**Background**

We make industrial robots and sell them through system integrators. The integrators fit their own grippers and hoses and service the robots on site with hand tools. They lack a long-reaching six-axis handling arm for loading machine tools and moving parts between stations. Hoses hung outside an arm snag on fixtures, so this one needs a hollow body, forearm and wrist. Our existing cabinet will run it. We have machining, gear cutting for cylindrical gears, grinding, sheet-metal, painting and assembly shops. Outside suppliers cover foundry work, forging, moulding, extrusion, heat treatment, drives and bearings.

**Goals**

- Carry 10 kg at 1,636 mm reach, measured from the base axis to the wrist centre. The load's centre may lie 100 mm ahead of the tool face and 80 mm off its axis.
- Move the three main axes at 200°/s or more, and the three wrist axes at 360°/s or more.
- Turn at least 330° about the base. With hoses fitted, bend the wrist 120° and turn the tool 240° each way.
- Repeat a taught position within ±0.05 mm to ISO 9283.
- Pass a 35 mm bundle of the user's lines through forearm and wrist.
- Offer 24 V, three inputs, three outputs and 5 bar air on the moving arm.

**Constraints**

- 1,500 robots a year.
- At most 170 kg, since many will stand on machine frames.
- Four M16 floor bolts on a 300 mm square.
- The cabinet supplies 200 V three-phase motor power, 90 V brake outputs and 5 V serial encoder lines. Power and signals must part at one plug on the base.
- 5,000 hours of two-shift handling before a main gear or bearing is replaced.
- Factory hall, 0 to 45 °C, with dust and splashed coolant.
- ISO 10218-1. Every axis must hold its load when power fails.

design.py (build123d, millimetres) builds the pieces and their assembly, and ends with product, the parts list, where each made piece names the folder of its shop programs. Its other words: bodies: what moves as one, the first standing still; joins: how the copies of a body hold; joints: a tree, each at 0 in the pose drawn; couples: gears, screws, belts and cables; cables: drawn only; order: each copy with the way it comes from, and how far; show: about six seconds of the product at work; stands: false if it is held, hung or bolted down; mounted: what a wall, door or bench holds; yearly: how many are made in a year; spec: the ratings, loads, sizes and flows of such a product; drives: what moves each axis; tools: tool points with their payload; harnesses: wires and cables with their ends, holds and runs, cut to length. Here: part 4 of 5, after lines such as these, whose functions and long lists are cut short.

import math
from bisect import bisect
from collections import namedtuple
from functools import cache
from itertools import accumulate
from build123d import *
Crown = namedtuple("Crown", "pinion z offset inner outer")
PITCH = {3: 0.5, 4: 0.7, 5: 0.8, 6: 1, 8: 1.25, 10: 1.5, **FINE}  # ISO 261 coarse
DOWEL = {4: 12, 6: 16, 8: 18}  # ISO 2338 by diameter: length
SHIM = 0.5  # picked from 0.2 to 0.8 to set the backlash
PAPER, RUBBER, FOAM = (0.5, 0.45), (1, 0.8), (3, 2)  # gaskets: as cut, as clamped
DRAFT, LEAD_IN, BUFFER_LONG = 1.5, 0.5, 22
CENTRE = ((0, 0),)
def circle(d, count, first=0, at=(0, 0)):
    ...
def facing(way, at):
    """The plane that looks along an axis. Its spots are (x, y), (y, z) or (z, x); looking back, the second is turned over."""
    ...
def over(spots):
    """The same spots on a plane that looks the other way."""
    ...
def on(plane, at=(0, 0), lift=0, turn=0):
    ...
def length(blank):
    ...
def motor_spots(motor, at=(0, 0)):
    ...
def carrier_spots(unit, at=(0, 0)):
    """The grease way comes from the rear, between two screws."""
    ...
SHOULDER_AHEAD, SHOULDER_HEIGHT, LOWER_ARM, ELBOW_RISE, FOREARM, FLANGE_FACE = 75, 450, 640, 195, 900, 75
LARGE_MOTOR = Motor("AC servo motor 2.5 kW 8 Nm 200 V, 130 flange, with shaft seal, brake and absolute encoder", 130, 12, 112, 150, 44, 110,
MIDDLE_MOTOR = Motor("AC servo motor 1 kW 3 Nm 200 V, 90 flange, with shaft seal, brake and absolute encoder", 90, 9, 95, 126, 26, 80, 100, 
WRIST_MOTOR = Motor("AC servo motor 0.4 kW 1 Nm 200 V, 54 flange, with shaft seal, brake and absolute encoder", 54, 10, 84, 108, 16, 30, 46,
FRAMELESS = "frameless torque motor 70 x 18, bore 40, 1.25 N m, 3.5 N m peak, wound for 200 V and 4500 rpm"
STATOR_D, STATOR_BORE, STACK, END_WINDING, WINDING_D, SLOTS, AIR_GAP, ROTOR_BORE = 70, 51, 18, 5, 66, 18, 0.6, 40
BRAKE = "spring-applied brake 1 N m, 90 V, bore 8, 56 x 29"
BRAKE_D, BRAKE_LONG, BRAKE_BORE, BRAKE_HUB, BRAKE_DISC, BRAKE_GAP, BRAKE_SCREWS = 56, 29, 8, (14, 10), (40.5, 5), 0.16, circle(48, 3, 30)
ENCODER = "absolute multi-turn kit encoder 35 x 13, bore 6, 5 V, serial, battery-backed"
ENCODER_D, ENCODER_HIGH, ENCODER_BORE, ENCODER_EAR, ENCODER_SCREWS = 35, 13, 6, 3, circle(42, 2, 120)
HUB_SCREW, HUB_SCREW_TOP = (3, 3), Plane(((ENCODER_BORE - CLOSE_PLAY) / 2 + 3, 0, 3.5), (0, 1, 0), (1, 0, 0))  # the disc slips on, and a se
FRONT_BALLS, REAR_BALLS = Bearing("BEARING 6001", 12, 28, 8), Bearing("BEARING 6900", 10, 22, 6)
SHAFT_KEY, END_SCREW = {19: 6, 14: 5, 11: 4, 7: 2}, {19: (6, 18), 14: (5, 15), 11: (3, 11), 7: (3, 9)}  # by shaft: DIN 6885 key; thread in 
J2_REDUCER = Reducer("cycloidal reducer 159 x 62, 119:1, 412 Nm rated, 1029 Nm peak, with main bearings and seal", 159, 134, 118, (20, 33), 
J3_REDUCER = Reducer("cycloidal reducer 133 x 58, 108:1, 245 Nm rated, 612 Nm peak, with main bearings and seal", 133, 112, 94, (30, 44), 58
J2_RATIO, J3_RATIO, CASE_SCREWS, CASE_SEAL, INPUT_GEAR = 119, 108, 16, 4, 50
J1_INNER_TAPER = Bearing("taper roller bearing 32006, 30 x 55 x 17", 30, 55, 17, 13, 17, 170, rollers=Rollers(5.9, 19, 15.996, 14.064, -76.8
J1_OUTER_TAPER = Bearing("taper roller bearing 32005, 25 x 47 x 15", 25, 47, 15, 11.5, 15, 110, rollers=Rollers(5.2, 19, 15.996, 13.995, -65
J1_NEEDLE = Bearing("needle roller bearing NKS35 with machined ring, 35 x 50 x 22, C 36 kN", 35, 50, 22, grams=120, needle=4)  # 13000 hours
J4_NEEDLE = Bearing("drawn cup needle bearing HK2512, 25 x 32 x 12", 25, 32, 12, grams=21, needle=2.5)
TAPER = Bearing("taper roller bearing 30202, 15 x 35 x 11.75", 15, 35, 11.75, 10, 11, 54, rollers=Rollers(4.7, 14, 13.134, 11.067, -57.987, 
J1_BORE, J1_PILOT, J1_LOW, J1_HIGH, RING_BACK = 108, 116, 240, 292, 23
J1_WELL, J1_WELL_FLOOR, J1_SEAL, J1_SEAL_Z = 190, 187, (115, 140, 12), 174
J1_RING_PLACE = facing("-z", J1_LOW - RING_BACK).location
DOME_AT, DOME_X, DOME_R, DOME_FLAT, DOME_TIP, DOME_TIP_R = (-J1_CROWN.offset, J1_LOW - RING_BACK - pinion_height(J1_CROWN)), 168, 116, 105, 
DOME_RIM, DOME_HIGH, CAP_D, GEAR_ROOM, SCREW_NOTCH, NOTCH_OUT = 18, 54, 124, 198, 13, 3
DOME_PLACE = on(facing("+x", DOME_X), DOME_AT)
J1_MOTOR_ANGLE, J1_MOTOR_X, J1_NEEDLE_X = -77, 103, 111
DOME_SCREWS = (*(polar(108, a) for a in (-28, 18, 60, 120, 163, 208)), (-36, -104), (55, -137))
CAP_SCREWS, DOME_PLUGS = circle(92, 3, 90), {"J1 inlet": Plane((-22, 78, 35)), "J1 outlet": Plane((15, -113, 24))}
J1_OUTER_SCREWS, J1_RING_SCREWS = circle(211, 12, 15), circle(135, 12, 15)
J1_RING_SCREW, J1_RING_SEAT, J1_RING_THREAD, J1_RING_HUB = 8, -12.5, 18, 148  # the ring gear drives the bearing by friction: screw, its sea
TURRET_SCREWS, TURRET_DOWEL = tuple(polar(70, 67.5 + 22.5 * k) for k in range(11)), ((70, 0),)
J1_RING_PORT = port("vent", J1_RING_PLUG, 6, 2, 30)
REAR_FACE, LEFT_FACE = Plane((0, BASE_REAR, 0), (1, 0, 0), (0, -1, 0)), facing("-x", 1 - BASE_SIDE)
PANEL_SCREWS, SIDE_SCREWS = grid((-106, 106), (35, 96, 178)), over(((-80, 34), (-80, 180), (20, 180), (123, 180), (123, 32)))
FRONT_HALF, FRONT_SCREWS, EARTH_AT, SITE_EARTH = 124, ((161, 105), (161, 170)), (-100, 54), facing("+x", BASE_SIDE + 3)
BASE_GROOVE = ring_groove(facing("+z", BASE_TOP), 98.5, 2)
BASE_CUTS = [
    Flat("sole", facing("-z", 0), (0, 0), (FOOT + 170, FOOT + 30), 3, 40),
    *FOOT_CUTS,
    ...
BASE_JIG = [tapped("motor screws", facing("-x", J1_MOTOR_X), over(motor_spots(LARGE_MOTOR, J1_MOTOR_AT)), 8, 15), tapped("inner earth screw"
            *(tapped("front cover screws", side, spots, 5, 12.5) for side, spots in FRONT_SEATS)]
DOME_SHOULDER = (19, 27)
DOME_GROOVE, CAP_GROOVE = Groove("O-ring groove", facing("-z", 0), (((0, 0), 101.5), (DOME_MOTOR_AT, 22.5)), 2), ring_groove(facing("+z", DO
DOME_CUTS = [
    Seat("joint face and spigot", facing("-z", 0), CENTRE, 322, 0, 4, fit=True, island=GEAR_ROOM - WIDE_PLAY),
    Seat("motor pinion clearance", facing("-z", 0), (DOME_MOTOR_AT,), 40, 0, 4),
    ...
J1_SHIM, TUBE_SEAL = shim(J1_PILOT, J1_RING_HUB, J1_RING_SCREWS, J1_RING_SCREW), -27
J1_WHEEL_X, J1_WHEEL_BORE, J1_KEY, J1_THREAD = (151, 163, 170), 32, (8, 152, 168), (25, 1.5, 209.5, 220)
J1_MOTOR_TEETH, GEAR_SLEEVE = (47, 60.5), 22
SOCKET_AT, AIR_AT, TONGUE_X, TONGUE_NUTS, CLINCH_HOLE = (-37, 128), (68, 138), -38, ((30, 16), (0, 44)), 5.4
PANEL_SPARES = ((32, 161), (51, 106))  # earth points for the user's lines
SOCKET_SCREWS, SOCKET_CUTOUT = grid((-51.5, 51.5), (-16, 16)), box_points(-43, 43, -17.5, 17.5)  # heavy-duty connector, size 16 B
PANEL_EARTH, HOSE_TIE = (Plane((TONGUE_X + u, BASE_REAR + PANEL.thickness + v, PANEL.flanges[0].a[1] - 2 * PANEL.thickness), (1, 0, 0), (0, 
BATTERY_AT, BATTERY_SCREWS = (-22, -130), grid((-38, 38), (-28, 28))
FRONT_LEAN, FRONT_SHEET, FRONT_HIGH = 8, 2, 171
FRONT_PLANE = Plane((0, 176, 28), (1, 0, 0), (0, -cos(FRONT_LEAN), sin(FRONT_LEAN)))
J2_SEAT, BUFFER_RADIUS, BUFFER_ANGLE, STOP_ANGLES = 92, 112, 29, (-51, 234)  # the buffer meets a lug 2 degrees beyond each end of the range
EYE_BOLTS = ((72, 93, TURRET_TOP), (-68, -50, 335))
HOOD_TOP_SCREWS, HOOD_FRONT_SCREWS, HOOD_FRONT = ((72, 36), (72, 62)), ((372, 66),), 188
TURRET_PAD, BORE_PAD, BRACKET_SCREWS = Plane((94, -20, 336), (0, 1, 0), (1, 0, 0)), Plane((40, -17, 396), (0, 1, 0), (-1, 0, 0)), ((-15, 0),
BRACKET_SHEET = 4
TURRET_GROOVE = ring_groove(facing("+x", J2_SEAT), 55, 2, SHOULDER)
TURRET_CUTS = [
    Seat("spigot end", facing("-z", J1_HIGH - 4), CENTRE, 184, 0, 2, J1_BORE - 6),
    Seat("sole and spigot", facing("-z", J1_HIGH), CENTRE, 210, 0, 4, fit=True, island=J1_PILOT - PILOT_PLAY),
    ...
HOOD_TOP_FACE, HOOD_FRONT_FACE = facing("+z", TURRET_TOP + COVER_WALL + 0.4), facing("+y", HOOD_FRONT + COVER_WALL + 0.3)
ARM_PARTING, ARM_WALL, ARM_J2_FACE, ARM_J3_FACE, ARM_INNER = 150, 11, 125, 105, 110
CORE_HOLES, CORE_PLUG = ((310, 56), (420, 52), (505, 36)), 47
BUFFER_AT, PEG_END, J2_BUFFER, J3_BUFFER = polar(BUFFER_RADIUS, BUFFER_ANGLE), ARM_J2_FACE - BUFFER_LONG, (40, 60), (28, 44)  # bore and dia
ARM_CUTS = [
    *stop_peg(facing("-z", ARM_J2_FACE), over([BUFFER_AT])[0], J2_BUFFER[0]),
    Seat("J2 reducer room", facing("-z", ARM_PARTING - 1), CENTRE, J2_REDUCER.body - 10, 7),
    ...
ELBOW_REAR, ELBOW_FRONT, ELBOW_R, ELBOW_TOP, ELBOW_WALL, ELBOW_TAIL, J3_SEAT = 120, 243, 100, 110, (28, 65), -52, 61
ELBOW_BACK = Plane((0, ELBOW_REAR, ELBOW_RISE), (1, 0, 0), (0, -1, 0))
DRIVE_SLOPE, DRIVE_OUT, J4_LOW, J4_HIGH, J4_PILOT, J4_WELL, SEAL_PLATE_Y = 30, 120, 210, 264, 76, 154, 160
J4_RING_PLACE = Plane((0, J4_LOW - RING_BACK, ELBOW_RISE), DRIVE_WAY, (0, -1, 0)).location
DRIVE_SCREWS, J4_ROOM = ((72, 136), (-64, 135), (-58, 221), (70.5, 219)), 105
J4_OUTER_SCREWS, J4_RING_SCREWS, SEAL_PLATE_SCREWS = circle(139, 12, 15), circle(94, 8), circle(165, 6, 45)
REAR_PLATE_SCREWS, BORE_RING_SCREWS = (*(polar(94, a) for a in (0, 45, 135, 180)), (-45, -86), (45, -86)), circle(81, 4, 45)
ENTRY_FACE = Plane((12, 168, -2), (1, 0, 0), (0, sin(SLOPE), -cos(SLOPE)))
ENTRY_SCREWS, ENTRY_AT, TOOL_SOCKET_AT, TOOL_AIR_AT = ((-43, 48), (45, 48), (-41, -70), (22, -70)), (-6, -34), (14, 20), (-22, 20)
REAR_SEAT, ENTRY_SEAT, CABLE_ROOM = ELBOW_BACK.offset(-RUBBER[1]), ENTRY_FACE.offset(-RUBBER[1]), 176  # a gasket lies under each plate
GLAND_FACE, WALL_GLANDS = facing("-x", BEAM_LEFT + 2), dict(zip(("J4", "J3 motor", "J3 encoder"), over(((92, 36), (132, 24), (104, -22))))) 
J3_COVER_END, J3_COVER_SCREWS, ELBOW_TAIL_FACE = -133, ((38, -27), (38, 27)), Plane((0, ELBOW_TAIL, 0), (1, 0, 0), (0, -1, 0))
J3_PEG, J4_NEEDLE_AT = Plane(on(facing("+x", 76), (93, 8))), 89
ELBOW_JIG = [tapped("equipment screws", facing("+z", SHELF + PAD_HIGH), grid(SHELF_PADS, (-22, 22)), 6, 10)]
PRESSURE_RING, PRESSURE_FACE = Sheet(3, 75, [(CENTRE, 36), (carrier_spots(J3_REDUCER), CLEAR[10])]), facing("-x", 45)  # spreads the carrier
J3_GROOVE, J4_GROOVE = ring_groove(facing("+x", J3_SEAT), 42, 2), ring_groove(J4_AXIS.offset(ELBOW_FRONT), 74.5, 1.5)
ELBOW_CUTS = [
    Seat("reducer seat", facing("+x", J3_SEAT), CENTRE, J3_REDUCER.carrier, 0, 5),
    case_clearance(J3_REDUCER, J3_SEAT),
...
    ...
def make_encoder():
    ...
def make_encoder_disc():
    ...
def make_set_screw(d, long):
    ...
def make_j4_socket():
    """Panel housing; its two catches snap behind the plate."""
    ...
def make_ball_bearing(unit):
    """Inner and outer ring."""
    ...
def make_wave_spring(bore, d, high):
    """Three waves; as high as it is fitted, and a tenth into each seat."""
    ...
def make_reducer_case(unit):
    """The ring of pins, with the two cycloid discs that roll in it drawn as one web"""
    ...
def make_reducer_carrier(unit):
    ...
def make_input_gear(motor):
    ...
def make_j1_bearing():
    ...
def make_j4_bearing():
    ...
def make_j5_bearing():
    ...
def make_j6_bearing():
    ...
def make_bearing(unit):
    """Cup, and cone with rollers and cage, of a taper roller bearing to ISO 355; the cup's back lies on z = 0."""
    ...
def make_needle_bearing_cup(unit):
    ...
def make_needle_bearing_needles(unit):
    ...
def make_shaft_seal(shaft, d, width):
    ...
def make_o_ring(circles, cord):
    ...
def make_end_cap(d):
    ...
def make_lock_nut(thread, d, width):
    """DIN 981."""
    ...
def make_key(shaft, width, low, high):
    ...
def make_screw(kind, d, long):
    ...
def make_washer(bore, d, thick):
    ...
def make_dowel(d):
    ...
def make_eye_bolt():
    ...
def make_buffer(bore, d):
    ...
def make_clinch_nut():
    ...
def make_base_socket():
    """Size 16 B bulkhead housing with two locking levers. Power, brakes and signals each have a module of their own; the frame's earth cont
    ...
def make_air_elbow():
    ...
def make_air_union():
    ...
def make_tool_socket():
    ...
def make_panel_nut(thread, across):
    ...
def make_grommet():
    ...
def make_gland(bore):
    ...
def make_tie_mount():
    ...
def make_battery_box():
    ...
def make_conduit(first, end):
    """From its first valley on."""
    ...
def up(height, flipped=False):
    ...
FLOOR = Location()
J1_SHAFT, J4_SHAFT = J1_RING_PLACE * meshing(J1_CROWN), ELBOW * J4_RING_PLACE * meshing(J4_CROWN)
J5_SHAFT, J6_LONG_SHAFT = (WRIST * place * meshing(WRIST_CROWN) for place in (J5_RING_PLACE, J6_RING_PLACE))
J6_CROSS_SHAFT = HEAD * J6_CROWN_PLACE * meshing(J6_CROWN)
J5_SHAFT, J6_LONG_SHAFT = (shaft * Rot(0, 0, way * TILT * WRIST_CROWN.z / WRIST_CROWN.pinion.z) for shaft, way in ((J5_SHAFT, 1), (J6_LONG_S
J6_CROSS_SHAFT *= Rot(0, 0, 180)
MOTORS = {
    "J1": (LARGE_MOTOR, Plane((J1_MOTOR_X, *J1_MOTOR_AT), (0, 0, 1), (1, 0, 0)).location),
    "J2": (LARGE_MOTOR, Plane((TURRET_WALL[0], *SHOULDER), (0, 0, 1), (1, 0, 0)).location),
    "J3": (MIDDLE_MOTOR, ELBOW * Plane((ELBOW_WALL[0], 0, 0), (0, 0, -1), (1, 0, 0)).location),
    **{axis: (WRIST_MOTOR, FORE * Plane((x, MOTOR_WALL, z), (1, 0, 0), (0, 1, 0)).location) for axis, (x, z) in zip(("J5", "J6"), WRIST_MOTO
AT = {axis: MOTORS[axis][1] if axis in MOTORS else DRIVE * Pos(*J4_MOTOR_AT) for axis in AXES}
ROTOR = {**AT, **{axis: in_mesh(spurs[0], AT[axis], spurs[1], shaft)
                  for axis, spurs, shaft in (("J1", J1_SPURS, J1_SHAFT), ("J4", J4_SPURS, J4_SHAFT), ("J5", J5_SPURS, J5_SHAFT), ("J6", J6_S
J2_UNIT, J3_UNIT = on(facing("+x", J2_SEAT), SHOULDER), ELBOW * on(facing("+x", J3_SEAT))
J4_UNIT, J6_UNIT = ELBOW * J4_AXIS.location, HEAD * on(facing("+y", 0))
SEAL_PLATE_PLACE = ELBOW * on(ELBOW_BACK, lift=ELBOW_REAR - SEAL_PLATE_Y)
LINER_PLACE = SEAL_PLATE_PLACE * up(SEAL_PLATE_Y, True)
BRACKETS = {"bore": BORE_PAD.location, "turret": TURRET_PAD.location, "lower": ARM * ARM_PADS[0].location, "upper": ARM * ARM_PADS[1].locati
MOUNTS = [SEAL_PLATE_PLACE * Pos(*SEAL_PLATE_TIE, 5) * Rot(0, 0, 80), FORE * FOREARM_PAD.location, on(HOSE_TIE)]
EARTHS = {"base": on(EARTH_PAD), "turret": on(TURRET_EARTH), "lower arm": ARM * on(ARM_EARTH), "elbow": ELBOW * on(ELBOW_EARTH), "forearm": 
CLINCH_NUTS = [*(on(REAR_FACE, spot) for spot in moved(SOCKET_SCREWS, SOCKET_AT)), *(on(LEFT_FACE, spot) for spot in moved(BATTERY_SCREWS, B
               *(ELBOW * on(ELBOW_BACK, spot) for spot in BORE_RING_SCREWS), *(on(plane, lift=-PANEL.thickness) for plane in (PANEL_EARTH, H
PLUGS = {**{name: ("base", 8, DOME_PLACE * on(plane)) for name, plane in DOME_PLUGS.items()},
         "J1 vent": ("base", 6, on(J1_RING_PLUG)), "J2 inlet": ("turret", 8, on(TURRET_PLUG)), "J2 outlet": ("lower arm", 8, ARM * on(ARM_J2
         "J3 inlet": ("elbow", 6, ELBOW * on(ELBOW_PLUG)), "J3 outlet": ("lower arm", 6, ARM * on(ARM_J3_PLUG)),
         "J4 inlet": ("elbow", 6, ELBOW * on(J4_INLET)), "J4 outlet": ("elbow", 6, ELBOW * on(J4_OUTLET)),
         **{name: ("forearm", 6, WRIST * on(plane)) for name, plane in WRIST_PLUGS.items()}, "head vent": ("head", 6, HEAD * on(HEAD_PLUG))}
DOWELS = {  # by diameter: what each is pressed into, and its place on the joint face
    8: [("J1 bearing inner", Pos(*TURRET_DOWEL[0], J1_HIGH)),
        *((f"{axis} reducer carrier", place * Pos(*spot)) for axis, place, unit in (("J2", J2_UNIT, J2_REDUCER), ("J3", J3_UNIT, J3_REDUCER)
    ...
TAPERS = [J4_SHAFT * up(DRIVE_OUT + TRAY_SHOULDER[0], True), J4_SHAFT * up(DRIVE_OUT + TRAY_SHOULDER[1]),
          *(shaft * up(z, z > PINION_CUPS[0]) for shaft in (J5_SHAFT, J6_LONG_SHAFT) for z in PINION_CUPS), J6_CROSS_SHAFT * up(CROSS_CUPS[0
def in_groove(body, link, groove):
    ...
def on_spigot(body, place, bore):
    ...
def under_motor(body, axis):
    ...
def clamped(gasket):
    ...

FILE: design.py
O_RINGS = {
    "Dome seal-1": in_groove("base", DOME_PLACE, DOME_GROOVE),
    "Dome cap seal-1": in_groove("base", DOME_PLACE, CAP_GROOVE),
    "J1 bearing seal-1": in_groove("base", FLOOR, BASE_GROOVE),
    "J1 tube seal-1": on_spigot("turret", J1_RING_PLACE * up(TUBE_SEAL), J1_PILOT),
    "Large motor seal-1": under_motor("base", "J1"),
    "Large motor seal-2": under_motor("turret", "J2"),
    "J2 carrier seal-1": in_groove("turret", FLOOR, TURRET_GROOVE),
    "J2 case seal-1": on_spigot("lower arm", J2_UNIT * up(J2_REDUCER.flange[1] + CASE_SEAL), J2_REDUCER.body),
    "J3 case seal-1": on_spigot("lower arm", J3_UNIT * up(J3_REDUCER.flange[1] + CASE_SEAL), J3_REDUCER.body),
    "J3 carrier seal-1": in_groove("elbow", ELBOW, J3_GROOVE),
    "J3 motor seal-1": under_motor("elbow", "J3"),
    "J4 bearing seal-1": in_groove("elbow", ELBOW, J4_GROOVE),
    "J4 housing seal-1": in_groove("elbow", DRIVE, DRIVE_GROOVE),
    "J4 spigot seal-1": on_spigot("elbow", SEAL_PLATE_PLACE * up(SPIGOT_SEAL), J4_WELL),
    "J4 tube seal-1": on_spigot("forearm", ELBOW * J4_RING_PLACE * up(TUBE_SEAL), J4_PILOT),
    "Forearm inner seal-1": in_groove("forearm", FORE, FOREARM_GROOVES[0]),
    "Forearm outer seal-1": in_groove("forearm", FORE, FOREARM_GROOVES[1]),
    "J5 bearing seal-1": on_spigot("forearm", WRIST * up(J5_PILOT_SEAL), J5_WELL),
    "Wrist cap seal-1": on_spigot("forearm", WRIST * up(BARREL_SOLE - SPIGOT_SEAL), J5_WELL),
    "Head seal-1": in_groove("head", HEAD, HEAD_GROOVE),
    "J6 bearing seal-1": on_spigot("head", J6_UNIT * up(J6_PILOT_SEAL), J6_WELL),
    "J6 crown seal-1": in_groove("flange", HEAD * J6_CROWN_PLACE, J6_GROOVE)}

# Cap screws are class 12.9, button screws 10.9. All but plugs, earth screws and those of the three PC-ABS covers go in with medium thread locker, which also seals the threads that open into oil.
# Thread locker cracks PC-ABS: those covers' screws have a dry nylon patch, and are tightened to 1.2 N m (M6) or 0.3 N m (M4).
CAP, BUTTON = "ISO4762", "ISO7380"
WASHERS = {"Earth washer": (6.4, 18, 1.6), "Cover washer": (6.4, 12, 1.6), "J2 buffer washer": (6.4, 44, 2), "J3 buffer washer": (6.4, 32, 2), "J4 end washer": (3.2, 13, 1.6),
           "Wheel washer": (4.3, 16, 1.6), "Bush washer": (4.3, 16, 1), "J6 end washer": (5.3, 22, 2), "Copper washer 8": (8.2, 12, 1), "Copper washer 6": (6.2, 10, 1), "Panel earth washer": (4.3, 10, 1)}
Fastening = namedtuple("Fastening", "body kind d long place spots washer", defaults=(None,))
FASTENINGS = {name: Fastening(*row) for name, row in {
    "dome": ("base", CAP, 5, 20, DOME_PLACE * up(10), DOME_SCREWS),
    "dome cap": ("base", CAP, 5, 16, DOME_PLACE * up(DOME_HIGH + 6), CAP_SCREWS),
    **{name: (body, BUTTON, d, d + 2, place, CENTRE, f"Copper washer {d}") for name, (body, d, place) in PLUGS.items()},
    "J1 bearing": ("base", CAP, 8, 40, up(271), J1_OUTER_SCREWS),
    "J1 motor": ("base", CAP, 8, 25, AT["J1"] * up(-LARGE_MOTOR.flange, True), motor_spots(LARGE_MOTOR)),
    **{f"{body} earth": (body, CAP, 6, 12, place, CENTRE, "Earth washer") for body, place in EARTHS.items()},
    "panel earth": ("base", BUTTON, 4, 6, on(PANEL_EARTH), CENTRE, "Panel earth washer"),
    "site earth": ("base", CAP, 6, 12, on(SITE_EARTH), [EARTH_AT], "Earth washer"),
    "panel": ("base", CAP, 4, 10, on(REAR_FACE, lift=2), PANEL_SCREWS),
    "panel spares": ("base", BUTTON, 4, 6, on(REAR_FACE, lift=2), PANEL_SPARES),
    "socket": ("base", CAP, 4, 10, on(REAR_FACE, SOCKET_AT, 7), SOCKET_SCREWS),
    "side cover": ("base", CAP, 4, 10, on(LEFT_FACE, lift=2), SIDE_SCREWS),
    "battery box": ("base", CAP, 4, 10, on(LEFT_FACE, BATTERY_AT, 6), BATTERY_SCREWS),
    "front cover right": ("base", CAP, 5, 12, on(facing("+x", FRONT_HALF + FRONT_SHEET)), FRONT_SCREWS),
    "front cover left": ("base", CAP, 5, 12, on(facing("-x", -FRONT_HALF - FRONT_SHEET)), over(FRONT_SCREWS)),
    "J1 ring": ("turret", CAP, J1_RING_SCREW, 25, J1_RING_PLACE * up(J1_RING_SEAT), J1_RING_SCREWS),
    "turret": ("turret", CAP, 10, 35, up(311), TURRET_SCREWS),
    "J2 carrier": ("turret", CAP, 10, 35, J2_UNIT * up(-19, True), carrier_spots(J2_REDUCER)),
    "J2 motor": ("turret", CAP, 8, 25, AT["J2"] * up(-LARGE_MOTOR.flange, True), motor_spots(LARGE_MOTOR)),
    "hood top": ("turret", CAP, 6, 12, on(HOOD_TOP_FACE), HOOD_TOP_SCREWS, "Cover washer"),
    "hood front": ("turret", CAP, 6, 12, on(HOOD_FRONT_FACE), HOOD_FRONT_SCREWS, "Cover washer"),
    "J2 case": ("lower arm", CAP, 6, 25, ARM * up(J2_SEAT + J2_REDUCER.flange[0], True), circle(J2_REDUCER.circle, CASE_SCREWS)),
    "J3 case": ("lower arm", CAP, 5, 25, ARM * up(J3_SEAT + J3_REDUCER.flange[0], True), circle(J3_REDUCER.circle, CASE_SCREWS, 0, (LOWER_ARM, 0))),
    "J2 buffer": ("lower arm", BUTTON, 6, 12, ARM * Pos(*BUFFER_AT) * up(PEG_END, True), CENTRE, "J2 buffer washer"),
    "J3 buffer": ("elbow", BUTTON, 6, 12, ELBOW * on(J3_PEG, lift=BUFFER_LONG), CENTRE, "J3 buffer washer"),
    **{f"{name} bracket": (body, BUTTON, 6, 14, place * up(BRACKET_SHEET), BRACKET_SCREWS) for (name, place), body in zip(BRACKETS.items(), ("turret", "turret", "lower arm", "lower arm", "elbow"))},
    **{f"{body} mount": (body, BUTTON, 4, 6, place * up(2), CENTRE) for place, body in zip(MOUNTS, ("elbow", "forearm", "base"))},
    "J3 carrier": ("elbow", CAP, 10, 35, J3_UNIT * up(-19, True), carrier_spots(J3_REDUCER)),
    "J3 motor": ("elbow", CAP, 6, 20, AT["J3"] * up(-MIDDLE_MOTOR.flange, True), motor_spots(MIDDLE_MOTOR)),
    "J3 cover": ("elbow", CAP, 6, 12, ELBOW * on(ELBOW_TAIL_FACE, lift=2.7), J3_COVER_SCREWS, "Cover washer"),
    "J4 bearing": ("elbow", CAP, 5, 30, ELBOW * on(ELBOW_BACK, lift=-102), J4_OUTER_SCREWS),
    "drive housing": ("elbow", CAP, 5, 25, DRIVE * up(TRAY_FLOOR), DRIVE_SCREWS),
    "end shield": ("elbow", CAP, 4, 12, AT["J4"] * up(BRAKE_Z), SHIELD_SCREWS[:2]),
    "J4 motor earth": ("elbow", CAP, 4, 12, AT["J4"] * up(BRAKE_Z), SHIELD_SCREWS[2:], "Panel earth washer"),
    "J4 brake": ("elbow", CAP, 3, 35, AT["J4"] * up(ENCODER_Z), BRAKE_SCREWS),
    "J4 encoder": ("elbow", BUTTON, 3, 5, AT["J4"] * up(ENCODER_Z + ENCODER_EAR), ENCODER_SCREWS),
    "J4 liner": ("elbow", CAP, 4, 8, LINER_PLACE * on(J4_LINER_CUTS[0].plane), LINER_SCREWS),
    "J4 cover rear": ("elbow", BUTTON, 4, 10, DRIVE * on(TRAY_REAR, lift=2.5), [J4_COVER_SCREW]),
    "J4 cover front": ("elbow", BUTTON, 4, 10, DRIVE * on(TRAY_FRONT, lift=2.5), [J4_COVER_SCREW]),
    "seal plate": ("elbow", CAP, 5, 12, SEAL_PLATE_PLACE * up(5), SEAL_PLATE_SCREWS),
    "rear plate": ("elbow", CAP, 4, 12, ELBOW * on(ELBOW_BACK, lift=3), REAR_PLATE_SCREWS),
    "bore ring": ("elbow", CAP, 4, 10, ELBOW * on(ELBOW_BACK, lift=6), BORE_RING_SCREWS),
    "entry plate": ("elbow", CAP, 4, 10, ELBOW * on(ENTRY_FACE, lift=2), ENTRY_SCREWS, "Panel earth washer"),
    "J4 ring": ("forearm", CAP, 6, 80, J4_UNIT * up(J4_LOW - 12.5, True), J4_RING_SCREWS),
    "wrist motors": ("forearm", CAP, 4, 20, FORE * on(facing("+y", 740)), WRIST_MOTOR_SCREWS),
    "wrist upper": ("forearm", CAP, 6, 20, FORE * on(FOREARM_END, lift=9 + PAPER[1]), turned_round(ROOT_UPPER)),
    "wrist lower": ("forearm", CAP, 6, 25, WRIST * on(ROOT_FACE, lift=14), ROOT_LOWER),
    "conduit bush": ("forearm", BUTTON, 4, 8, FORE * on(facing("+y", BULKHEAD_FACE)), BUSH_SCREWS, "Bush washer"),
    "conduit clamp": ("head", BUTTON, 4, 8, HEAD * on(CLAMP_FACE, lift=CONDUIT_CLAMP.thickness), CLAMP_SCREWS),
    "wrist cap": ("forearm", CAP, 4, 50, WRIST * up(BARREL_SOLE - 3.5, True), J5_OUTER_SCREWS),
    "forearm cover": ("forearm", CAP, 4, 12, FORE * on(SEAM, lift=6), FOREARM_COVER_SCREWS),
    "J5 ring": ("head", CAP, 4, 25, HEAD * up(J5_PITCH_Z + 6.2, True), J5_RING_SCREWS),
    "J6 bearing": ("head", CAP, 3, 16, J6_UNIT * up(59), J6_OUTER_SCREWS),
    "J6 ring": ("J6 cross shaft", BUTTON, 5, 12, J6_CROSS_SHAFT * up(102), CENTRE, "J6 end washer"),
    "J1 shaft end": ("J1 rotor", CAP, 6, 40, ROTOR["J1"] * up(J1_MOTOR_TEETH[1]), CENTRE),
    **{f"{axis} shaft end": (f"{axis} rotor", CAP, END_SCREW[MOTORS[axis][0].shaft][0], 60, ROTOR[axis] * up(MOTORS[axis][0].reach + INPUT_GEAR), CENTRE) for axis in ("J2", "J3")},
    "J4 shaft end": ("J4 rotor", BUTTON, 3, 8, ROTOR["J4"] * up(J4_MOTOR_TEETH[0], True), CENTRE, "J4 end washer"),
    **{f"{axis} shaft end": (f"{axis} rotor", BUTTON, 3, 25, ROTOR[axis] * up(WRIST_TEETH_SPAN[1]), CENTRE) for axis in ("J5", "J6")},
    **{f"{axis} wheel": (f"{axis} pinion shaft", BUTTON, 4, 10, shaft * up(WRIST_WHEEL_SPAN[1]), CENTRE, "Wheel washer") for axis, shaft in (("J5", J5_SHAFT), ("J6", J6_LONG_SHAFT))},
    "flange": ("flange", CAP, 4, 30, J6_UNIT * up(70.5), FLANGE_SCREWS)}.items()}


def screws(kind, d, long):
    return [f.place * Pos(*spot, WASHERS[f.washer][2] if f.washer else 0) * make_screw(kind, d, long) for f in FASTENINGS.values() if f[1:4] == (kind, d, long) for spot in f.spots]


def washers(name):
    return [f.place * Pos(*spot) * make_washer(*WASHERS[name]) for f in FASTENINGS.values() if f.washer == name for spot in f.spots]


def o_rings(name):
    return [seal.place * make_o_ring(seal.circles, seal.cord) for copy, seal in O_RINGS.items() if copy.startswith(name + " seal")]


if __name__ == "__main__":
    j1_rings, j4_rings, j5_rings, j6_rings = make_j1_bearing(), make_j4_bearing(), make_j5_bearing(), make_j6_bearing()
    wrist_pinion, eye_bolt, tie_bracket, motor_gasket, preload_ring = make_wrist_pinion(), make_eye_bolt(), make_tie_bracket(), make_motor_gasket(), make_preload_ring()
    assembly = Compound(children=[
        FLOOR * make_base(),  # Base-1
        DOME_PLACE * make_dome(),  # Dome-1
        DOME_PLACE * up(DOME_HIGH) * make_dome_cap(),  # Dome cap-1
        *o_rings("Dome"),  # Dome seal
        *o_rings("Dome cap"),  # Dome cap seal
        *o_rings("J1 bearing"),  # J1 bearing seal
        *o_rings("J1 tube"),  # J1 tube seal
        *o_rings("Large motor"),  # Large motor seal
        on(REAR_FACE) * make_connector_panel(),  # Connector panel-1
        on(LEFT_FACE) * make_side_cover(),  # Side cover-1
        on(FRONT_PLANE) * make_front_cover(),  # Front cover-1
        on(REAR_FACE, SOCKET_AT, 2) * make_base_socket(),  # Base socket-1
        on(LEFT_FACE, BATTERY_AT, 2) * make_battery_box(),  # Battery box-1
        *[place * up(0, True) * make_clinch_nut() for place in CLINCH_NUTS],  # Clinch nut
        on(REAR_FACE, AIR_AT, 2, turn=70) * make_air_elbow(),  # Air inlet-1
        ELBOW * on(ENTRY_FACE, TOOL_AIR_AT, 2) * make_air_union(),  # Air union-1
        *[place * make_panel_nut(14, 17) for place in (on(REAR_FACE, AIR_AT), ELBOW * on(ENTRY_FACE, TOOL_AIR_AT))],  # Union nut
        FLOOR * j1_rings[0],  # J1 bearing outer-1
        FLOOR * j1_rings[1],  # J1 bearing inner-1
        FLOOR * j1_rings[2],  # J1 bearing lip-1
        up(J1_SEAL_Z) * make_shaft_seal(*J1_SEAL),  # J1 seal-1
        J1_RING_PLACE * make_j1_ring_gear(),  # J1 ring gear-1
        J1_RING_PLACE * up(-RING_BACK) * make_j1_shim(),  # J1 shim-1
        J1_RING_PLACE * make_j1_centre_tube(),  # J1 centre tube-1
        J1_SHAFT * make_j1_pinion(),  # J1 pinion-1
        J1_SHAFT * make_j1_wheel(),  # J1 wheel-1
        J1_SHAFT * make_key(J1_WHEEL_BORE, *J1_KEY),  # J1 key-1
        J1_SHAFT * up(J1_NEEDLE_X) * make_needle_bearing_cup(J1_NEEDLE),  # Bearing NKS35 cup-1
        J1_SHAFT * up(J1_NEEDLE_X) * make_needle_bearing_needles(J1_NEEDLE),  # Bearing NKS35 needles-1
        J1_SHAFT * up(DOME_X + DOME_SHOULDER[0], True) * make_bearing(J1_INNER_TAPER)[0],  # Bearing 32006 cup-1
        J1_SHAFT * up(DOME_X + DOME_SHOULDER[0], True) * make_bearing(J1_INNER_TAPER)[1],  # Bearing 32006 cone-1
        J1_SHAFT * up(DOME_X + DOME_SHOULDER[1]) * make_bearing(J1_OUTER_TAPER)[0],  # Bearing 32005 cup-1
        J1_SHAFT * up(DOME_X + DOME_SHOULDER[1]) * make_bearing(J1_OUTER_TAPER)[1],  # Bearing 32005 cone-1
        J1_SHAFT * up(DOME_X + DOME_SHOULDER[1] + J1_OUTER_TAPER.width) * make_lock_nut(25, 38, 7),  # J1 lock nut-1
        ROTOR["J1"] * make_j1_motor_pinion(),  # J1 motor pinion-1
        *[AT[axis] * make_motor_stator(LARGE_MOTOR) for axis in ("J1", "J2")],  # Large motor stator
        *[ROTOR[axis] * make_motor_rotor(LARGE_MOTOR) for axis in ("J1", "J2")],  # Large motor rotor
        *[AT[axis] * make_motor_brake(LARGE_MOTOR) for axis in ("J1", "J2")],  # Large motor brake
        *[AT[axis] * make_motor_encoder(LARGE_MOTOR) for axis in ("J1", "J2")],  # Large motor encoder
        FLOOR * make_turret(),  # Turret-1
        *[Pos(at) * Rot(0, 0, 20) * eye_bolt for at in EYE_BOLTS],  # Eye bolt
        FLOOR * make_j2_hood(),  # J2 hood-1
        J2_UNIT * make_reducer_carrier(J2_REDUCER),  # J2 reducer carrier-1
        ARM * up(J2_SEAT) * make_reducer_case(J2_REDUCER),  # J2 reducer case-1
        AT["J2"] * up(LARGE_MOTOR.reach) * make_input_gear(LARGE_MOTOR),  # J2 input gear-1
        *o_rings("J2 carrier"),  # J2 carrier seal
        *o_rings("J2 case"),  # J2 case seal
        ARM * make_lower_arm(),  # Lower arm-1
        ARM * Pos(*BUFFER_AT, PEG_END) * make_buffer(*J2_BUFFER),  # J2 buffer-1
        *[ARM * Pos(*spot) * up(ARM_INNER + 3, True) * make_end_cap(CORE_PLUG) for spot in CORE_HOLES],  # Core plug
        BRACKETS["turret"] * make_sleeve_bracket(),  # Sleeve bracket-1
        *[BRACKETS[name] * tie_bracket for name in ("bore", "lower", "upper", "elbow")],  # Tie bracket
        *[place * make_tie_mount() for place in MOUNTS],  # Tie mount
        J3_UNIT * make_reducer_carrier(J3_REDUCER),  # J3 reducer carrier-1
        ARM * Pos(LOWER_ARM, 0, J3_SEAT) * make_reducer_case(J3_REDUCER),  # J3 reducer case-1
        AT["J3"] * up(MIDDLE_MOTOR.reach) * make_input_gear(MIDDLE_MOTOR),  # J3 input gear-1
        *o_rings("J3 carrier"),  # J3 carrier seal
        *o_rings("J3 case"),  # J3 case seal
        *o_rings("J3 motor"),  # J3 motor seal
        AT["J3"] * make_motor_stator(MIDDLE_MOTOR),  # J3 motor stator-1
        AT["J3"] * make_motor_rotor(MIDDLE_MOTOR),  # J3 motor rotor-1
        AT["J3"] * make_motor_brake(MIDDLE_MOTOR),  # J3 motor brake-1
        AT["J3"] * make_motor_encoder(MIDDLE_MOTOR),  # J3 motor encoder-1
        ELBOW * make_elbow_housing(),  # Elbow housing-1
        ELBOW * on(J3_PEG) * make_buffer(*J3_BUFFER),  # J3 buffer-1
        ELBOW * on(PRESSURE_FACE) * make_pressure_ring(),  # Pressure ring-1
        ELBOW * make_j3_cover(),  # J3 cover-1
        ELBOW * on(ELBOW_BACK) * make_rear_plate(),  # Rear plate-1
        ELBOW * on(ELBOW_BACK, lift=3) * make_bore_ring(),  # Bore ring-1

        ELBOW * on(ELBOW_BACK) * make_pipe_bush(),  # Pipe bush-1
        ELBOW * on(REAR_SEAT) * clamped(RUBBER) * make_rear_gasket(),  # Rear gasket-1
        ELBOW * on(ELBOW_BACK, lift=REAR_PLATE.thickness) * clamped(RUBBER) * make_bush_gasket(),  # Bush gasket-1
        ELBOW * on(ENTRY_SEAT) * clamped(RUBBER) * make_entry_gasket(),  # Entry gasket-1
        ELBOW * on(ENTRY_FACE) * make_entry_plate(),  # Entry plate-1
        ELBOW * on(ENTRY_FACE, ENTRY_AT, 2) * make_grommet(),  # Grommet-1
        *[ELBOW * on(GLAND_FACE, WALL_GLANDS[lead]) * make_gland(5) for lead in ("J3 motor", "J3 encoder")],  # J3 gland
        ELBOW * on(ENTRY_FACE, TOOL_SOCKET_AT, 2) * make_tool_socket(),  # Tool socket-1
        ELBOW * on(ENTRY_FACE, TOOL_SOCKET_AT) * make_panel_nut(24, 28),  # Socket nut-1
        J4_UNIT * j4_rings[0],  # J4 bearing outer-1
        J4_UNIT * j4_rings[1],  # J4 bearing inner-1
        J4_UNIT * j4_rings[2],  # J4 bearing lip-1
        SEAL_PLATE_PLACE * make_seal_plate(),  # Seal plate-1
        SEAL_PLATE_PLACE * up(3, True) * make_shaft_seal(*J4_SEAL),  # J4 seal-1
        ELBOW * J4_RING_PLACE * make_j4_ring_gear(),  # J4 ring gear-1
        ELBOW * J4_RING_PLACE * up(-RING_BACK) * make_j4_shim(),  # J4 shim-1
        ELBOW * J4_RING_PLACE * make_j4_cable_tube(),  # J4 cable tube-1
        LINER_PLACE * make_j4_liner(),  # J4 liner-1
        DRIVE * make_j4_drive_housing(),  # J4 drive housing-1
        *o_rings("J4 bearing"),  # J4 bearing seal
        *o_rings("J4 housing"),  # J4 housing seal
        AT["J4"] * up(J4_MOTOR_SEAL[2], True) * make_shaft_seal(*J4_MOTOR_SEAL),  # J4 motor seal-1
        *o_rings("J4 spigot"),  # J4 spigot seal
        *o_rings("J4 tube"),  # J4 tube seal
        DRIVE * make_j4_cover(),  # J4 cover-1
        DRIVE * up(TRAY_RIM - FOAM[1]) * clamped(FOAM) * make_j4_cover_gasket(),  # J4 cover gasket-1
        *[place * make_gland(7) for place in (DRIVE * on(J4_GLAND), ELBOW * on(GLAND_FACE, WALL_GLANDS["J4"]))],  # J4 gland
        J4_SHAFT * make_j4_pinion(),  # J4 pinion-1
        J4_SHAFT * up(J4_NEEDLE_AT) * make_needle_bearing_cup(J4_NEEDLE),  # Bearing HK2512 cup-1
        J4_SHAFT * up(J4_NEEDLE_AT) * make_needle_bearing_needles(J4_NEEDLE),  # Bearing HK2512 needles-1
        *[place * make_bearing(TAPER)[0] for place in TAPERS],  # Bearing 30202 cup
        *[place * make_bearing(TAPER)[1] for place in TAPERS],  # Bearing 30202 cone
        TAPERS[1] * up(TAPER.width) * make_lock_nut(15, 25, 5),  # J4 lock nut-1
        J4_SHAFT * up(DRIVE_OUT + TRAY_BOSS) * make_end_cap(TAPER.d),  # J4 end cap-1
        ROTOR["J4"] * make_j4_motor_pinion(),  # J4 motor pinion-1
        ROTOR["J4"] * make_j4_motor_shaft(),  # J4 motor shaft-1
        ROTOR["J4"] * make_key(J4_MOTOR_END, *J4_MOTOR_KEY),  # J4 motor key-1
        AT["J4"] * up(STACK_Z) * make_frameless_stator(),  # J4 motor stator-1
        AT["J4"] * up(STACK_Z) * make_frameless_windings(),  # J4 motor windings-1
        ROTOR["J4"] * up(STACK_Z) * make_washer(ROTOR_BORE, STATOR_BORE - 2 * AIR_GAP, STACK),  # J4 motor rotor-1
        AT["J4"] * up(FRONT_BALLS_Z) * make_ball_bearing(FRONT_BALLS)[0],  # Bearing 6001 inner-1
        AT["J4"] * up(FRONT_BALLS_Z) * make_ball_bearing(FRONT_BALLS)[1],  # Bearing 6001 outer-1
        AT["J4"] * up(REAR_BALLS_Z) * make_ball_bearing(REAR_BALLS)[0],  # Bearing 6900 inner-1
        AT["J4"] * up(REAR_BALLS_Z) * make_ball_bearing(REAR_BALLS)[1],  # Bearing 6900 outer-1
        AT["J4"] * up(REAR_BALLS_Z + REAR_BALLS.width) * make_wave_spring(17, 21.7, SPRING_ROOM),  # Wave washer-1
        AT["J4"] * make_j4_end_shield(),  # J4 end shield-1
        AT["J4"] * up(BRAKE_Z) * make_brake(),  # J4 motor brake-1
        ROTOR["J4"] * up(BRAKE_Z) * make_brake_disc(),  # J4 brake disc-1
        ROTOR["J4"] * make_key(BRAKE_BORE, *BRAKE_KEY),  # J4 brake key-1
        AT["J4"] * up(BRAKE_Z + BRAKE_LONG) * make_encoder_plate(),  # Encoder plate-1
        AT["J4"] * Pos(*J4_SOCKET_AT, BRAKE_Z + BRAKE_LONG) * make_j4_socket(),  # J4 socket-1
        AT["J4"] * up(ENCODER_Z) * make_encoder(),  # J4 motor encoder-1
        ROTOR["J4"] * up(ENCODER_Z) * make_encoder_disc(),  # J4 encoder disc-1
        ROTOR["J4"] * up(ENCODER_Z) * on(HUB_SCREW_TOP) * make_set_screw(*HUB_SCREW),  # Set screw-1
        FORE * make_forearm(),  # Forearm-1
        FORE * make_forearm_cover(),  # Forearm cover-1
        FORE * on(SEAM) * clamped(RUBBER) * make_cover_gasket(),  # Cover gasket-1
        *o_rings("Forearm inner"),  # Forearm inner seal
        *o_rings("Forearm outer"),  # Forearm outer seal
        J4_UNIT * make_conduit(CLIP_Y - 1, CONDUIT_END),  # Conduit-1
        J6_UNIT * make_conduit(LINER_BOSS - 1, 62),  # Conduit end-1
        J4_UNIT * up(CLIP_Y, True) * make_conduit_clip(),  # Conduit clip-1
        J4_UNIT * make_conduit_bush(),  # Conduit bush-1
        J4_UNIT * make_conduit_guide(),  # Conduit guide-1
        J4_UNIT * make_pipe_socket(),  # Pipe socket-1
        J4_UNIT * up(length(PIPE_SOCKET)[1]) * make_shaft_seal(*PIPE_SEAL),  # Pipe seal-1
        J4_UNIT * make_through_pipe(),  # Through pipe-1
        HEAD * on(CLAMP_FACE) * make_conduit_clamp(),  # Conduit clamp-1
        *[AT[axis] * clamped(PAPER) * motor_gasket for axis in ("J5", "J6")],  # Motor gasket
        *[AT[axis] * make_motor_stator(WRIST_MOTOR) for axis in ("J5", "J6")],  # Wrist motor stator
        *[ROTOR[axis] * make_motor_rotor(WRIST_MOTOR) for axis in ("J5", "J6")],  # Wrist motor rotor
        *[AT[axis] * make_motor_brake(WRIST_MOTOR) for axis in ("J5", "J6")],  # Wrist motor brake
        *[AT[axis] * make_motor_encoder(WRIST_MOTOR) for axis in ("J5", "J6")],  # Wrist motor encoder
        ROTOR["J5"] * make_j5_motor_pinion(),  # J5 motor pinion-1
        ROTOR["J6"] * make_j6_motor_pinion(),  # J6 motor pinion-1
        WRIST * make_side_arm(),  # Side arm-1
        WRIST * on(ROOT_FACE) * clamped(PAPER) * make_wrist_gasket(),  # Wrist gasket-1
        *o_rings("J5 bearing"),  # J5 bearing seal
        *o_rings("Wrist cap"),  # Wrist cap seal
        *[place * up(-DOWEL[4] / 2) * make_dowel(4) for _, place in DOWELS[4]],  # Dowel 4
        *[place * up(-DOWEL[6] / 2) * make_dowel(6) for _, place in DOWELS[6]],  # Dowel 6
        *[place * up(-DOWEL[8] / 2) * make_dowel(8) for _, place in DOWELS[8]],  # Dowel 8
        *[shaft * up(PINION_CUPS[1]) * preload_ring for shaft in (J5_SHAFT, J6_LONG_SHAFT)],  # Preload ring
        WRIST * up(BARREL_SOLE, True) * make_wrist_cap(),  # Wrist cap-1
        *[shaft * wrist_pinion for shaft in (J5_SHAFT, J6_LONG_SHAFT)],  # Wrist pinion
        *[shaft * up(PINION_CUPS[0] - SHIM) * make_washer(25.1, 34.9, SHIM) for shaft in (J5_SHAFT, J6_LONG_SHAFT)],  # Pinion shim
        *[shaft * make_key(WRIST_WHEEL_BORE, *WRIST_KEY) for shaft in (J5_SHAFT, J6_LONG_SHAFT)],  # Wheel key
        J5_SHAFT * make_j5_wheel(),  # J5 wheel-1
        J6_LONG_SHAFT * make_j6_wheel(),  # J6 wheel-1
        WRIST * j5_rings[0],  # J5 bearing outer-1
        HEAD * j5_rings[1],  # J5 bearing inner-1
        WRIST * j5_rings[2],  # J5 bearing lip-1
        HEAD * J5_RING_PLACE * make_j5_ring_gear(),  # J5 ring gear-1
        HEAD * J5_RING_PLACE * up(J5_PITCH_Z - J5_SEAT) * make_j5_shim(),  # J5 shim-1
        HEAD * J6_RING_PLACE * make_j6_ring_gear(),  # J6 ring gear-1
        J6_CROSS_SHAFT * make_j6_shaft(),  # J6 shaft-1
        J6_CROSS_SHAFT * make_j6_spacer(),  # J6 spacer-1
        J6_CROSS_SHAFT * make_key(TAPER.bore, *J6_KEY),  # J6 key-1
        J6_CROSS_SHAFT * up(CROSS_CUPS[1] + TAPER.width) * make_washer(15.1, 20.9, 1),  # Hub shim-1
        HEAD * make_wrist_head(),  # Wrist head-1
        J6_UNIT * make_conduit_liner(),  # Conduit liner-1
        HEAD * on(HEAD_FACE) * make_j6_shim(),  # J6 shim-1
        *o_rings("Head"),  # Head seal
        *o_rings("J6 bearing"),  # J6 bearing seal
        *o_rings("J6 crown"),  # J6 crown seal
        J6_UNIT * up(HEAD_FLOOR - J6_SEAL[2]) * make_shaft_seal(*J6_SEAL),  # J6 seal-1
        HEAD * J6_CROWN_PLACE * make_j6_crown_gear(),  # J6 crown gear-1
        J6_UNIT * j6_rings[0],  # J6 bearing outer-1
        J6_UNIT * j6_rings[1],  # J6 bearing inner-1
        J6_UNIT * j6_rings[2],  # J6 bearing lip-1
        J6_UNIT * make_tool_flange(),  # Tool flange-1
        *screws(CAP, 3, 16),  # Screw M3x16
        *screws(CAP, 3, 35),  # Screw M3x35
        *screws(CAP, 4, 8),  # Screw M4x8
        *screws(CAP, 4, 10),  # Screw M4x10
        *screws(CAP, 4, 12),  # Screw M4x12
        *screws(CAP, 4, 20),  # Screw M4x20
        *screws(CAP, 4, 25),  # Screw M4x25
        *screws(CAP, 4, 30),  # Screw M4x30
        *screws(CAP, 4, 50),  # Screw M4x50
        *screws(CAP, 5, 12),  # Screw M5x12
        *screws(CAP, 5, 16),  # Screw M5x16
        *screws(CAP, 5, 20),  # Screw M5x20
        *screws(CAP, 5, 25),  # Screw M5x25
        *screws(CAP, 5, 30),  # Screw M5x30
        *screws(CAP, 5, 60),  # Screw M5x60
        *screws(CAP, 6, 12),  # Screw M6x12
        *screws(CAP, 6, 20),  # Screw M6x20
        *screws(CAP, 6, 25),  # Screw M6x25
        *screws(CAP, 6, 40),  # Screw M6x40
        *screws(CAP, 6, 60),  # Screw M6x60
        *screws(CAP, 6, 80),  # Screw M6x80
        *screws(CAP, 8, 25),  # Screw M8x25
        *screws(CAP, 8, 40),  # Screw M8x40
        *screws(CAP, 10, 35),  # Screw M10x35
        *screws(BUTTON, 3, 5),  # Button screw M3x5
        *screws(BUTTON, 3, 8),  # Button screw M3x8
        *screws(BUTTON, 3, 25),  # Button screw M3x25
        *screws(BUTTON, 4, 6),  # Button screw M4x6
        *screws(BUTTON, 4, 8),  # Button screw M4x8
        *screws(BUTTON, 4, 10),  # Button screw M4x10
        *screws(BUTTON, 5, 12),  # Button screw M5x12
        *screws(BUTTON, 6, 8),  # Button screw M6x8
        *screws(BUTTON, 6, 12),  # Button screw M6x12
        *screws(BUTTON, 6, 14),  # Button screw M6x14
        *screws(BUTTON, 8, 10),  # Button screw M8x10
        *washers("Earth washer"),  # Earth washer
        *washers("Panel earth washer"),  # Panel earth washer
        *washers("Cover washer"),  # Cover washer
        *washers("J2 buffer washer"),  # J2 buffer washer
        *washers("J3 buffer washer"),  # J3 buffer washer
        *washers("Wheel washer"),  # Wheel washer
        *washers("Bush washer"),  # Bush washer
        *washers("J4 end washer"),  # J4 end washer
        *washers("J6 end washer"),  # J6 end washer
        *washers("Copper washer 8"),  # Copper washer 8
        *washers("Copper washer 6"),  # Copper washer 6
    ])


# ---------------------------------------------------------------- pieces, bodies and order
def screw_name(f):
    return {CAP: "Screw", BUTTON: "Button screw"}[f.kind] + f" M{f.d}x{f.long}"


def numbered(name, piece):
    """The copies of a fastening's screw or washer."""
    alike = [key for key, f in FASTENINGS.items() if piece in (screw_name(f), f.washer) for _ in f.spots]
    return [f"{piece}-{k}" for k, key in enumerate(alike, 1) if key == name and piece]


def screw_copies(name):
    return numbered(name, screw_name(FASTENINGS[name]))


def washer_copies(name):
    return numbered(name, FASTENINGS[name].washer)


def copies(names):
    """Names parted by commas; one without a number is the first copy."""
    return [name if name[0] == "@" or "-" in name else name + "-1" for name in names.split(", ") if name]


def way(place):
    return Plane(place).z_dir


def put(names, direction=None, travel=150):
    return {"put": copies(names), **({"from": direction, "travel": travel} if direction else {})}


def drive_in(*names, parts=(washer_copies, screw_copies)):
    return [{"put": part(name), "from": way(FASTENINGS[name].place), "travel": FASTENINGS[name].long + DRIVER_REACH.get(name, 30)} for name in names for part in parts if part(name)]


def group(name, *steps):
    return {"group": name, "steps": list(steps)}


def motor_parts(axis, *parts):
    name, number = MOTOR_COPIES[axis]
    return ", ".join(f"{name} {part}-{number}" for part in parts or ("stator", "rotor", "brake", "encoder"))


def rings(axis):
    return f"{axis} bearing outer, {axis} bearing inner, {axis} bearing lip"


def several(name, *numbers):
    return ", ".join(f"{name}-{k}" for k in numbers)


def made(material, finish, *rows):
    return {name: {"folder": name.lower().replace(" ", "_"), "material": material, "finish": finish, **({"threads": tapping} if tapping else {})}
            for name, tapping in (row if isinstance(row, tuple) else (row, None) for row in rows)}


def bought(name, material, finish, grams, tapping=None):
    return {"bought": name, "material": material, "finish": finish, "grams": round(grams, 1), **({"threads": tapping} if tapping else {})}


def motor_threads(motor):
    screw, deep = END_SCREW[motor.shaft]
    return {"rotor": female_threads(CENTRE, screw, motor.reach, motor.reach - deep),
            "stator": female_threads(motor_spots(motor), motor.screw, 0, -motor.flange) if motor is WRIST_MOTOR else None}


def hinge(name, base, moves, place, travel=None):
    return {"name": name, "type": "hinge", "on": base, "moves": moves, "at": place.position, "axis": way(place), **({"range": travel} if travel else {})}


def couple(follows, drive, ratio, between, **more):
    return {"follows": follows, "drive": drive, "ratio": ratio, "between": copies(between), **more}


def step_up(gears):
    return gears.z / gears.pinion.z if isinstance(gears, Crown) else gears[1].z / gears[0].z


X, Y, Z = Vector(1, 0, 0), Vector(0, 1, 0), Vector(0, 0, 1)
OUT = way(J6_UNIT)
YELLOW, BLACK = "#f2cc0c paint", "#1b1b1e paint"
DRIVER_REACH = {"base earth": 290, "forearm earth": 120, "J1 motor": 280, "J2 motor": 190, "J3 motor": 150, "J4 bearing": 110, "J4 ring": 90, "drive housing": 90, "seal plate": 45, "J4 liner": 45, "wrist lower": 10, "forearm cover": 120}
MOTOR_COPIES = {"J1": ("Large motor", 1), "J2": ("Large motor", 2), "J3": ("J3 motor", 1), "J4": ("J4 motor", 1), "J5": ("Wrist motor", 1), "J6": ("Wrist motor", 2)}
MOTOR_SHARES = {"stator": (0.58, "steel", "black paint"), "rotor": (0.22, "steel", "ground steel"), "brake": (0.17, "steel", "black paint"), "encoder": (0.03, "PBT", "#c81e28 plastic")}
MAIN_BEARINGS = {  # a bearing maker supplies them to these sizes
    "J1": ("116 x 230 x 52", 4700, 4700, threads(J1_RING_PORT), female_threads(TURRET_SCREWS, 10, J1_HIGH, J1_HIGH - 20) + female_threads(J1_RING_SCREWS, J1_RING_SCREW, J1_LOW, J1_LOW + J1_RING_THREAD)),
    "J4": ("76 x 154 x 54", 1250, 1980, female_threads(J4_OUTER_SCREWS, 5, ELBOW_FRONT, ELBOW_FRONT + 11), None),
    "J5": ("46 x 109 x 16", 510, 380, female_threads(J5_OUTER_SCREWS, 4, J5_SEAT, J5_SEAT + 12), None),
    "J6": ("60 x 103 x 14", 350, 220, None, None)}

PIECES = {
    **made("cast iron", BLACK, ("Base", threads(BASE_CUTS + BASE_JIG))),
    **made("ductile iron", YELLOW, ("Turret", threads(TURRET_CUTS))),
    # The foundry delivers its A356 castings heat-treated to T6.
    **made("aluminium A356", YELLOW, ("Lower arm", threads(ARM_CUTS)), ("Elbow housing", threads(ELBOW_CUTS + ELBOW_JIG)), ("Forearm", threads(FOREARM_CUTS + FOREARM_JIG)), "Forearm cover"),
    **made("aluminium A356", BLACK, ("Dome", threads(DOME_CUTS)), ("J4 drive housing", threads(DRIVE_HOUSING_CUTS)), ("Side arm", threads(SIDE_ARM_CUTS)), ("Wrist head", threads(HEAD_CUTS + HEAD_JIG))),
    **made("aluminium 6061-T6", BLACK, "Dome cap", "Wrist cap"),
    **made("aluminium 6061-T6", "aluminium", "Seal plate", "Bore ring"),
    **made("aluminium 6061-T6", "black anodised aluminium", "Through pipe", "Conduit guide"),
    **made("acetal (POM)", "black plastic", "Pipe bush", "Pipe socket", "J4 liner", "Conduit liner", "Conduit bush", "Conduit clip"),
    **made("PC-ABS", "#f2cc0c plastic", "J2 hood", "J3 cover"),
    **made("PC-ABS", "#1b1b1e plastic", "J4 cover"),
    **made("steel DC01", BLACK, "Connector panel", "Side cover", "Front cover", "Entry plate", "Conduit clamp"),
    **made("steel DC01", "steel", "J1 shim", "J4 shim", "J5 shim", "J6 shim"),
    **made("steel DC01", "zinc steel", ("Encoder plate", threads(ENCODER_PLATE_JIG, ENCODER_PLATE.thickness))),
    **made("aluminium 5052-H32", "#2a2a2e paint", "Rear plate"),
    **made("mild steel S235", BLACK, "Tie bracket"),
    **made("mild steel S235", YELLOW, "Sleeve bracket"),
    **made("structural steel S355", "blackened steel", "Pressure ring"),
    **made("card", "card", "Wrist gasket", "Motor gasket"),  # oil-proof gasket paper
    **made("rubber NBR", "black rubber", "Cover gasket", "Rear gasket", "Bush gasket", "Entry gasket"),
    **made("foam", "black foam", "J4 cover gasket"),  # closed-cell NBR
    **made("steel C45", "ground steel", "J1 centre tube", "J4 cable tube", ("J4 motor shaft", threads(J4_MOTOR_SHAFT_CUTS)), ("J4 end shield", threads(J4_END_SHIELD_CUTS, 6))),
    **made("steel C45", "blackened steel", "J6 spacer", ("Preload ring", male_thread(*PRELOAD_THREAD)), ("Tool flange", threads(TOOL_FLANGE_CUTS))),

    **made("case-hardening steel 16MnCr5", "ground steel", "J1 ring gear", ("J1 pinion", male_thread(*J1_THREAD)), "J1 wheel", "J1 motor pinion", "J4 ring gear",
           ("J4 pinion", male_thread(*J4_THREAD)), "J4 motor pinion", ("Wrist pinion", threads(WRIST_PINION_CUTS)), "J5 wheel", "J6 wheel", "J5 ring gear", ("J6 ring gear", threads(J6_RING_CUTS, J6_WEB)),
           "J5 motor pinion", "J6 motor pinion", ("J6 shaft", threads(J6_SHAFT_CUTS)), ("J6 crown gear", threads(J6_CROWN_CUTS))),
    **{f"{MOTOR_COPIES[axis][0]} {part}": bought(motor.name, material, finish, motor.grams * share, motor_threads(motor).get(part))
       for axis, (motor, _) in MOTORS.items() for part, (share, material, finish) in MOTOR_SHARES.items()},
    "J4 motor stator": bought(FRAMELESS, "laminated silicon steel", "steel", 160.6),
    "J4 motor windings": bought(FRAMELESS, "copper, potted", "copper", 110),
    "J4 motor rotor": bought(FRAMELESS, "steel ring with neodymium magnets", "nickel", 112.5),
    "J4 motor brake": bought(BRAKE, "steel", "zinc steel", 305),
    "J4 brake disc": bought(BRAKE, "steel hub and friction lining", "blackened steel", 25),
    "J4 motor encoder": bought(ENCODER, "PBT", "#c81e28 plastic", 15),
    "J4 encoder disc": bought(ENCODER, "steel hub and glass disc", "steel", 4,
                              [{"male": False, "d": HUB_SCREW[0], "pitch": PITCH[HUB_SCREW[0]], "from": HUB_SCREW_TOP.origin, "to": HUB_SCREW_TOP.offset(-HUB_SCREW[1]).origin}]),
    "Set screw": {"bought": "ISO4026 M{}x{}".format(*HUB_SCREW), "finish": "blackened steel"},
    "J4 socket": bought("Micro-Fit 2x3 panel housing with crimp pins", "PA6", "black plastic", 2),
    **{f"{unit.name.title()} {ring}": {"bought": unit.name} for unit in (FRONT_BALLS, REAR_BALLS) for ring in ("inner", "outer")},
    "Wave washer": {**bought("wave spring washer for a 22 mm ball bearing, 17 x 21.7 x 0.25, 2.2 high when free, 30 N at 1.3", "spring steel", "blackened steel", 0.3), "flexible": True},
    "J4 motor key": bought("parallel key DIN 6885 A 2 x 2 x 10", "steel C45", "steel", 0.3),
    "J4 brake key": bought("parallel key DIN 6885 A 2 x 2 x 8", "steel C45", "steel", 0.2),
    **{f"{axis} {part}": bought(unit.name, "hardened steel", "blackened steel", unit.grams * share,
                                female_threads(carrier_spots(unit), 10, 0, 20) if part == "reducer carrier" else None)
       for axis, unit in (("J2", J2_REDUCER), ("J3", J3_REDUCER)) for part, share in (("reducer case", 0.3), ("reducer carrier", 0.67), ("input gear", 0.03))},
    **{f"{axis} bearing {ring}": bought(f"bolted crossed roller bearing {size}, with an FKM lip seal for oil", *part)
       for axis, (size, outer, inner, outer_threads, inner_threads) in MAIN_BEARINGS.items() for ring, *part in (
           ("outer", "bearing steel", "blackened steel", outer, outer_threads), ("inner", "bearing steel", "blackened steel", inner, inner_threads), ("lip", "rubber FKM", "black rubber", outer / 70))},
    **{f"Bearing {number} {ring}": bought(unit.name, "bearing steel 100Cr6", "ground steel", unit.grams * share)
       for number, unit in ((32006, J1_INNER_TAPER), (32005, J1_OUTER_TAPER), (30202, TAPER)) for ring, share in (("cup", 0.33), ("cone", 0.67))},
    **{f"{axis} seal": bought("rotary shaft seal {} x {} x {}, type A, FKM".format(*size), "rubber FKM", "black rubber", grams)
       for axis, size, grams in (("J1", J1_SEAL, 105), ("J4", J4_SEAL, 45), ("J4 motor", J4_MOTOR_SEAL, 3), ("J6", J6_SEAL, 6), ("Pipe", PIPE_SEAL, 4))},
    **{f"Bearing {number} {ring}": bought(unit.name, "bearing steel", "ground steel", unit.grams * share)
       for number, unit in (("NKS35", J1_NEEDLE), ("HK2512", J4_NEEDLE)) for ring, share in (("cup", 0.55), ("needles", 0.45))},
    **{copy.split("-")[0]: bought(f"O-ring {belt(seal.circles).length / math.pi - seal.cord:.0f} x {seal.cord}, FKM", "rubber FKM", "black rubber", 0.6 + belt(seal.circles).length * seal.cord ** 2 / 700)
       for copy, seal in O_RINGS.items()},
    "Core plug": bought("end cap seal 47 x 7, NBR on steel", "rubber NBR", YELLOW, 18),
    "J4 end cap": bought("end cap seal 35 x 7, NBR on steel", "rubber NBR", "black rubber", 11),
    "J1 lock nut": bought("self-locking bearing nut KM5, M25x1.5", "steel", "steel", 25, [{"male": False, "d": 25, "pitch": 1.5, "from": [0, 0, 0], "to": [0, 0, 7]}]),
    "J4 lock nut": bought("self-locking bearing nut KM2, M15x1", "steel", "steel", 10, [{"male": False, "d": 15, "pitch": 1, "from": [0, 0, 0], "to": [0, 0, 5]}]),
    "J1 key": bought("parallel key DIN 6885 A 8 x 7 x 16", "steel C45", "steel", 6),
    "J6 key": bought("parallel key DIN 6885 A 5 x 5 x 20", "steel C45", "steel", 4),
    "Wheel key": bought("parallel key DIN 6885 A 4 x 4 x 14", "steel C45", "steel", 1.6),
    "Pinion shim": bought("shim ring DIN 988 25 x 35 x 0.5", "steel", "steel", 1.8),
    "Hub shim": bought("shim ring DIN 988 15 x 21 x 1", "steel", "steel", 1.3),
    **{f"Copper washer {d}": bought(f"copper washer DIN 7603 A {d} x {d + 4} x 1", "copper", "copper", 0.07 * d) for d in (6, 8)},
    "J2 buffer washer": bought("large washer 6.4 x 44 x 2", "steel", "blackened steel", 23),
    "J3 buffer washer": bought("large washer 6.4 x 32 x 2", "steel", "blackened steel", 12),
    "Wheel washer": bought("shaft end washer 4.3 x 16 x 1.6", "steel", "blackened steel", 2.3),
    "Bush washer": bought("large washer 4.3 x 16 x 1", "steel", "blackened steel", 1.5),
    "Clinch nut": {"bought": "CLINCH M4"},
    "J4 end washer": bought("shaft end washer 3.2 x 13 x 1.6", "steel", "blackened steel", 2),
    "Cover washer": {"bought": "ISO7089 M6", "finish": "blackened steel"},
    "J6 end washer": bought("shaft end washer 5.3 x 22 x 2", "steel", "blackened steel", 6),
    "Earth washer": bought("serrated contact lock washer M6, 18 across", "steel", "zinc steel", 3),
    "Panel earth washer": bought("serrated contact lock washer M4, 10 across", "steel", "zinc steel", 0.5),
    **{f"Dowel {d}": {"bought": f"ISO2338 {d}x{long}"} for d, long in DOWEL.items()},
    "Eye bolt": bought("eye bolt DIN580 M10, 230 kg, steel C15E, zinc-plated", "forged steel C15E", "zinc steel", 93, male_thread(10, 1.5, -17, 0)),
    **{f"{axis} buffer": bought("polyurethane sleeve {} x {} x 22, 90 Shore A".format(*size), "TPU", "black rubber", grams) for axis, size, grams in (("J2", J2_BUFFER, 41), ("J3", J3_BUFFER, 24))},
    "Base socket": bought("heavy-duty connector, bulkhead housing 16 B with two levers; modular frame with leading earth contacts and crimp modules: "
                          "20 pins 500 V 16 A, 17 pins 160 V 10 A, 36 pins 32 V 4 A", "aluminium", "#a9adb0 paint", 360),
    **{f"{axis} gland": bought(f"cable gland M12x1.5 for {sizes} mm, with its sealing ring", "brass", "nickel", 22, male_thread(12, 1.5, -8, 0)) for axis, sizes in (("J3", "2 to 5"), ("J4", "4 to 7"))},
    "Tool socket": bought("circular connector, 8 pins, M24 panel socket with dust cap", "brass", "nickel", 45, male_thread(24, 1.5, -12, 0)),
    "Socket nut": bought("hex lock nut M24x1.5", "brass", "nickel", 8, [{"male": False, "d": 24, "pitch": 1.5, "from": [0, 0, 0], "to": [0, 0, -4]}]),
    "Air inlet": bought("push-in bulkhead elbow for 8 mm hose, M14x1", "brass", "nickel", 48, male_thread(14, 1, -16, 0)),
    "Air union": bought("push-in bulkhead union for 8 mm hose, M14x1", "brass", "nickel", 28, male_thread(14, 1, -16, 0)),
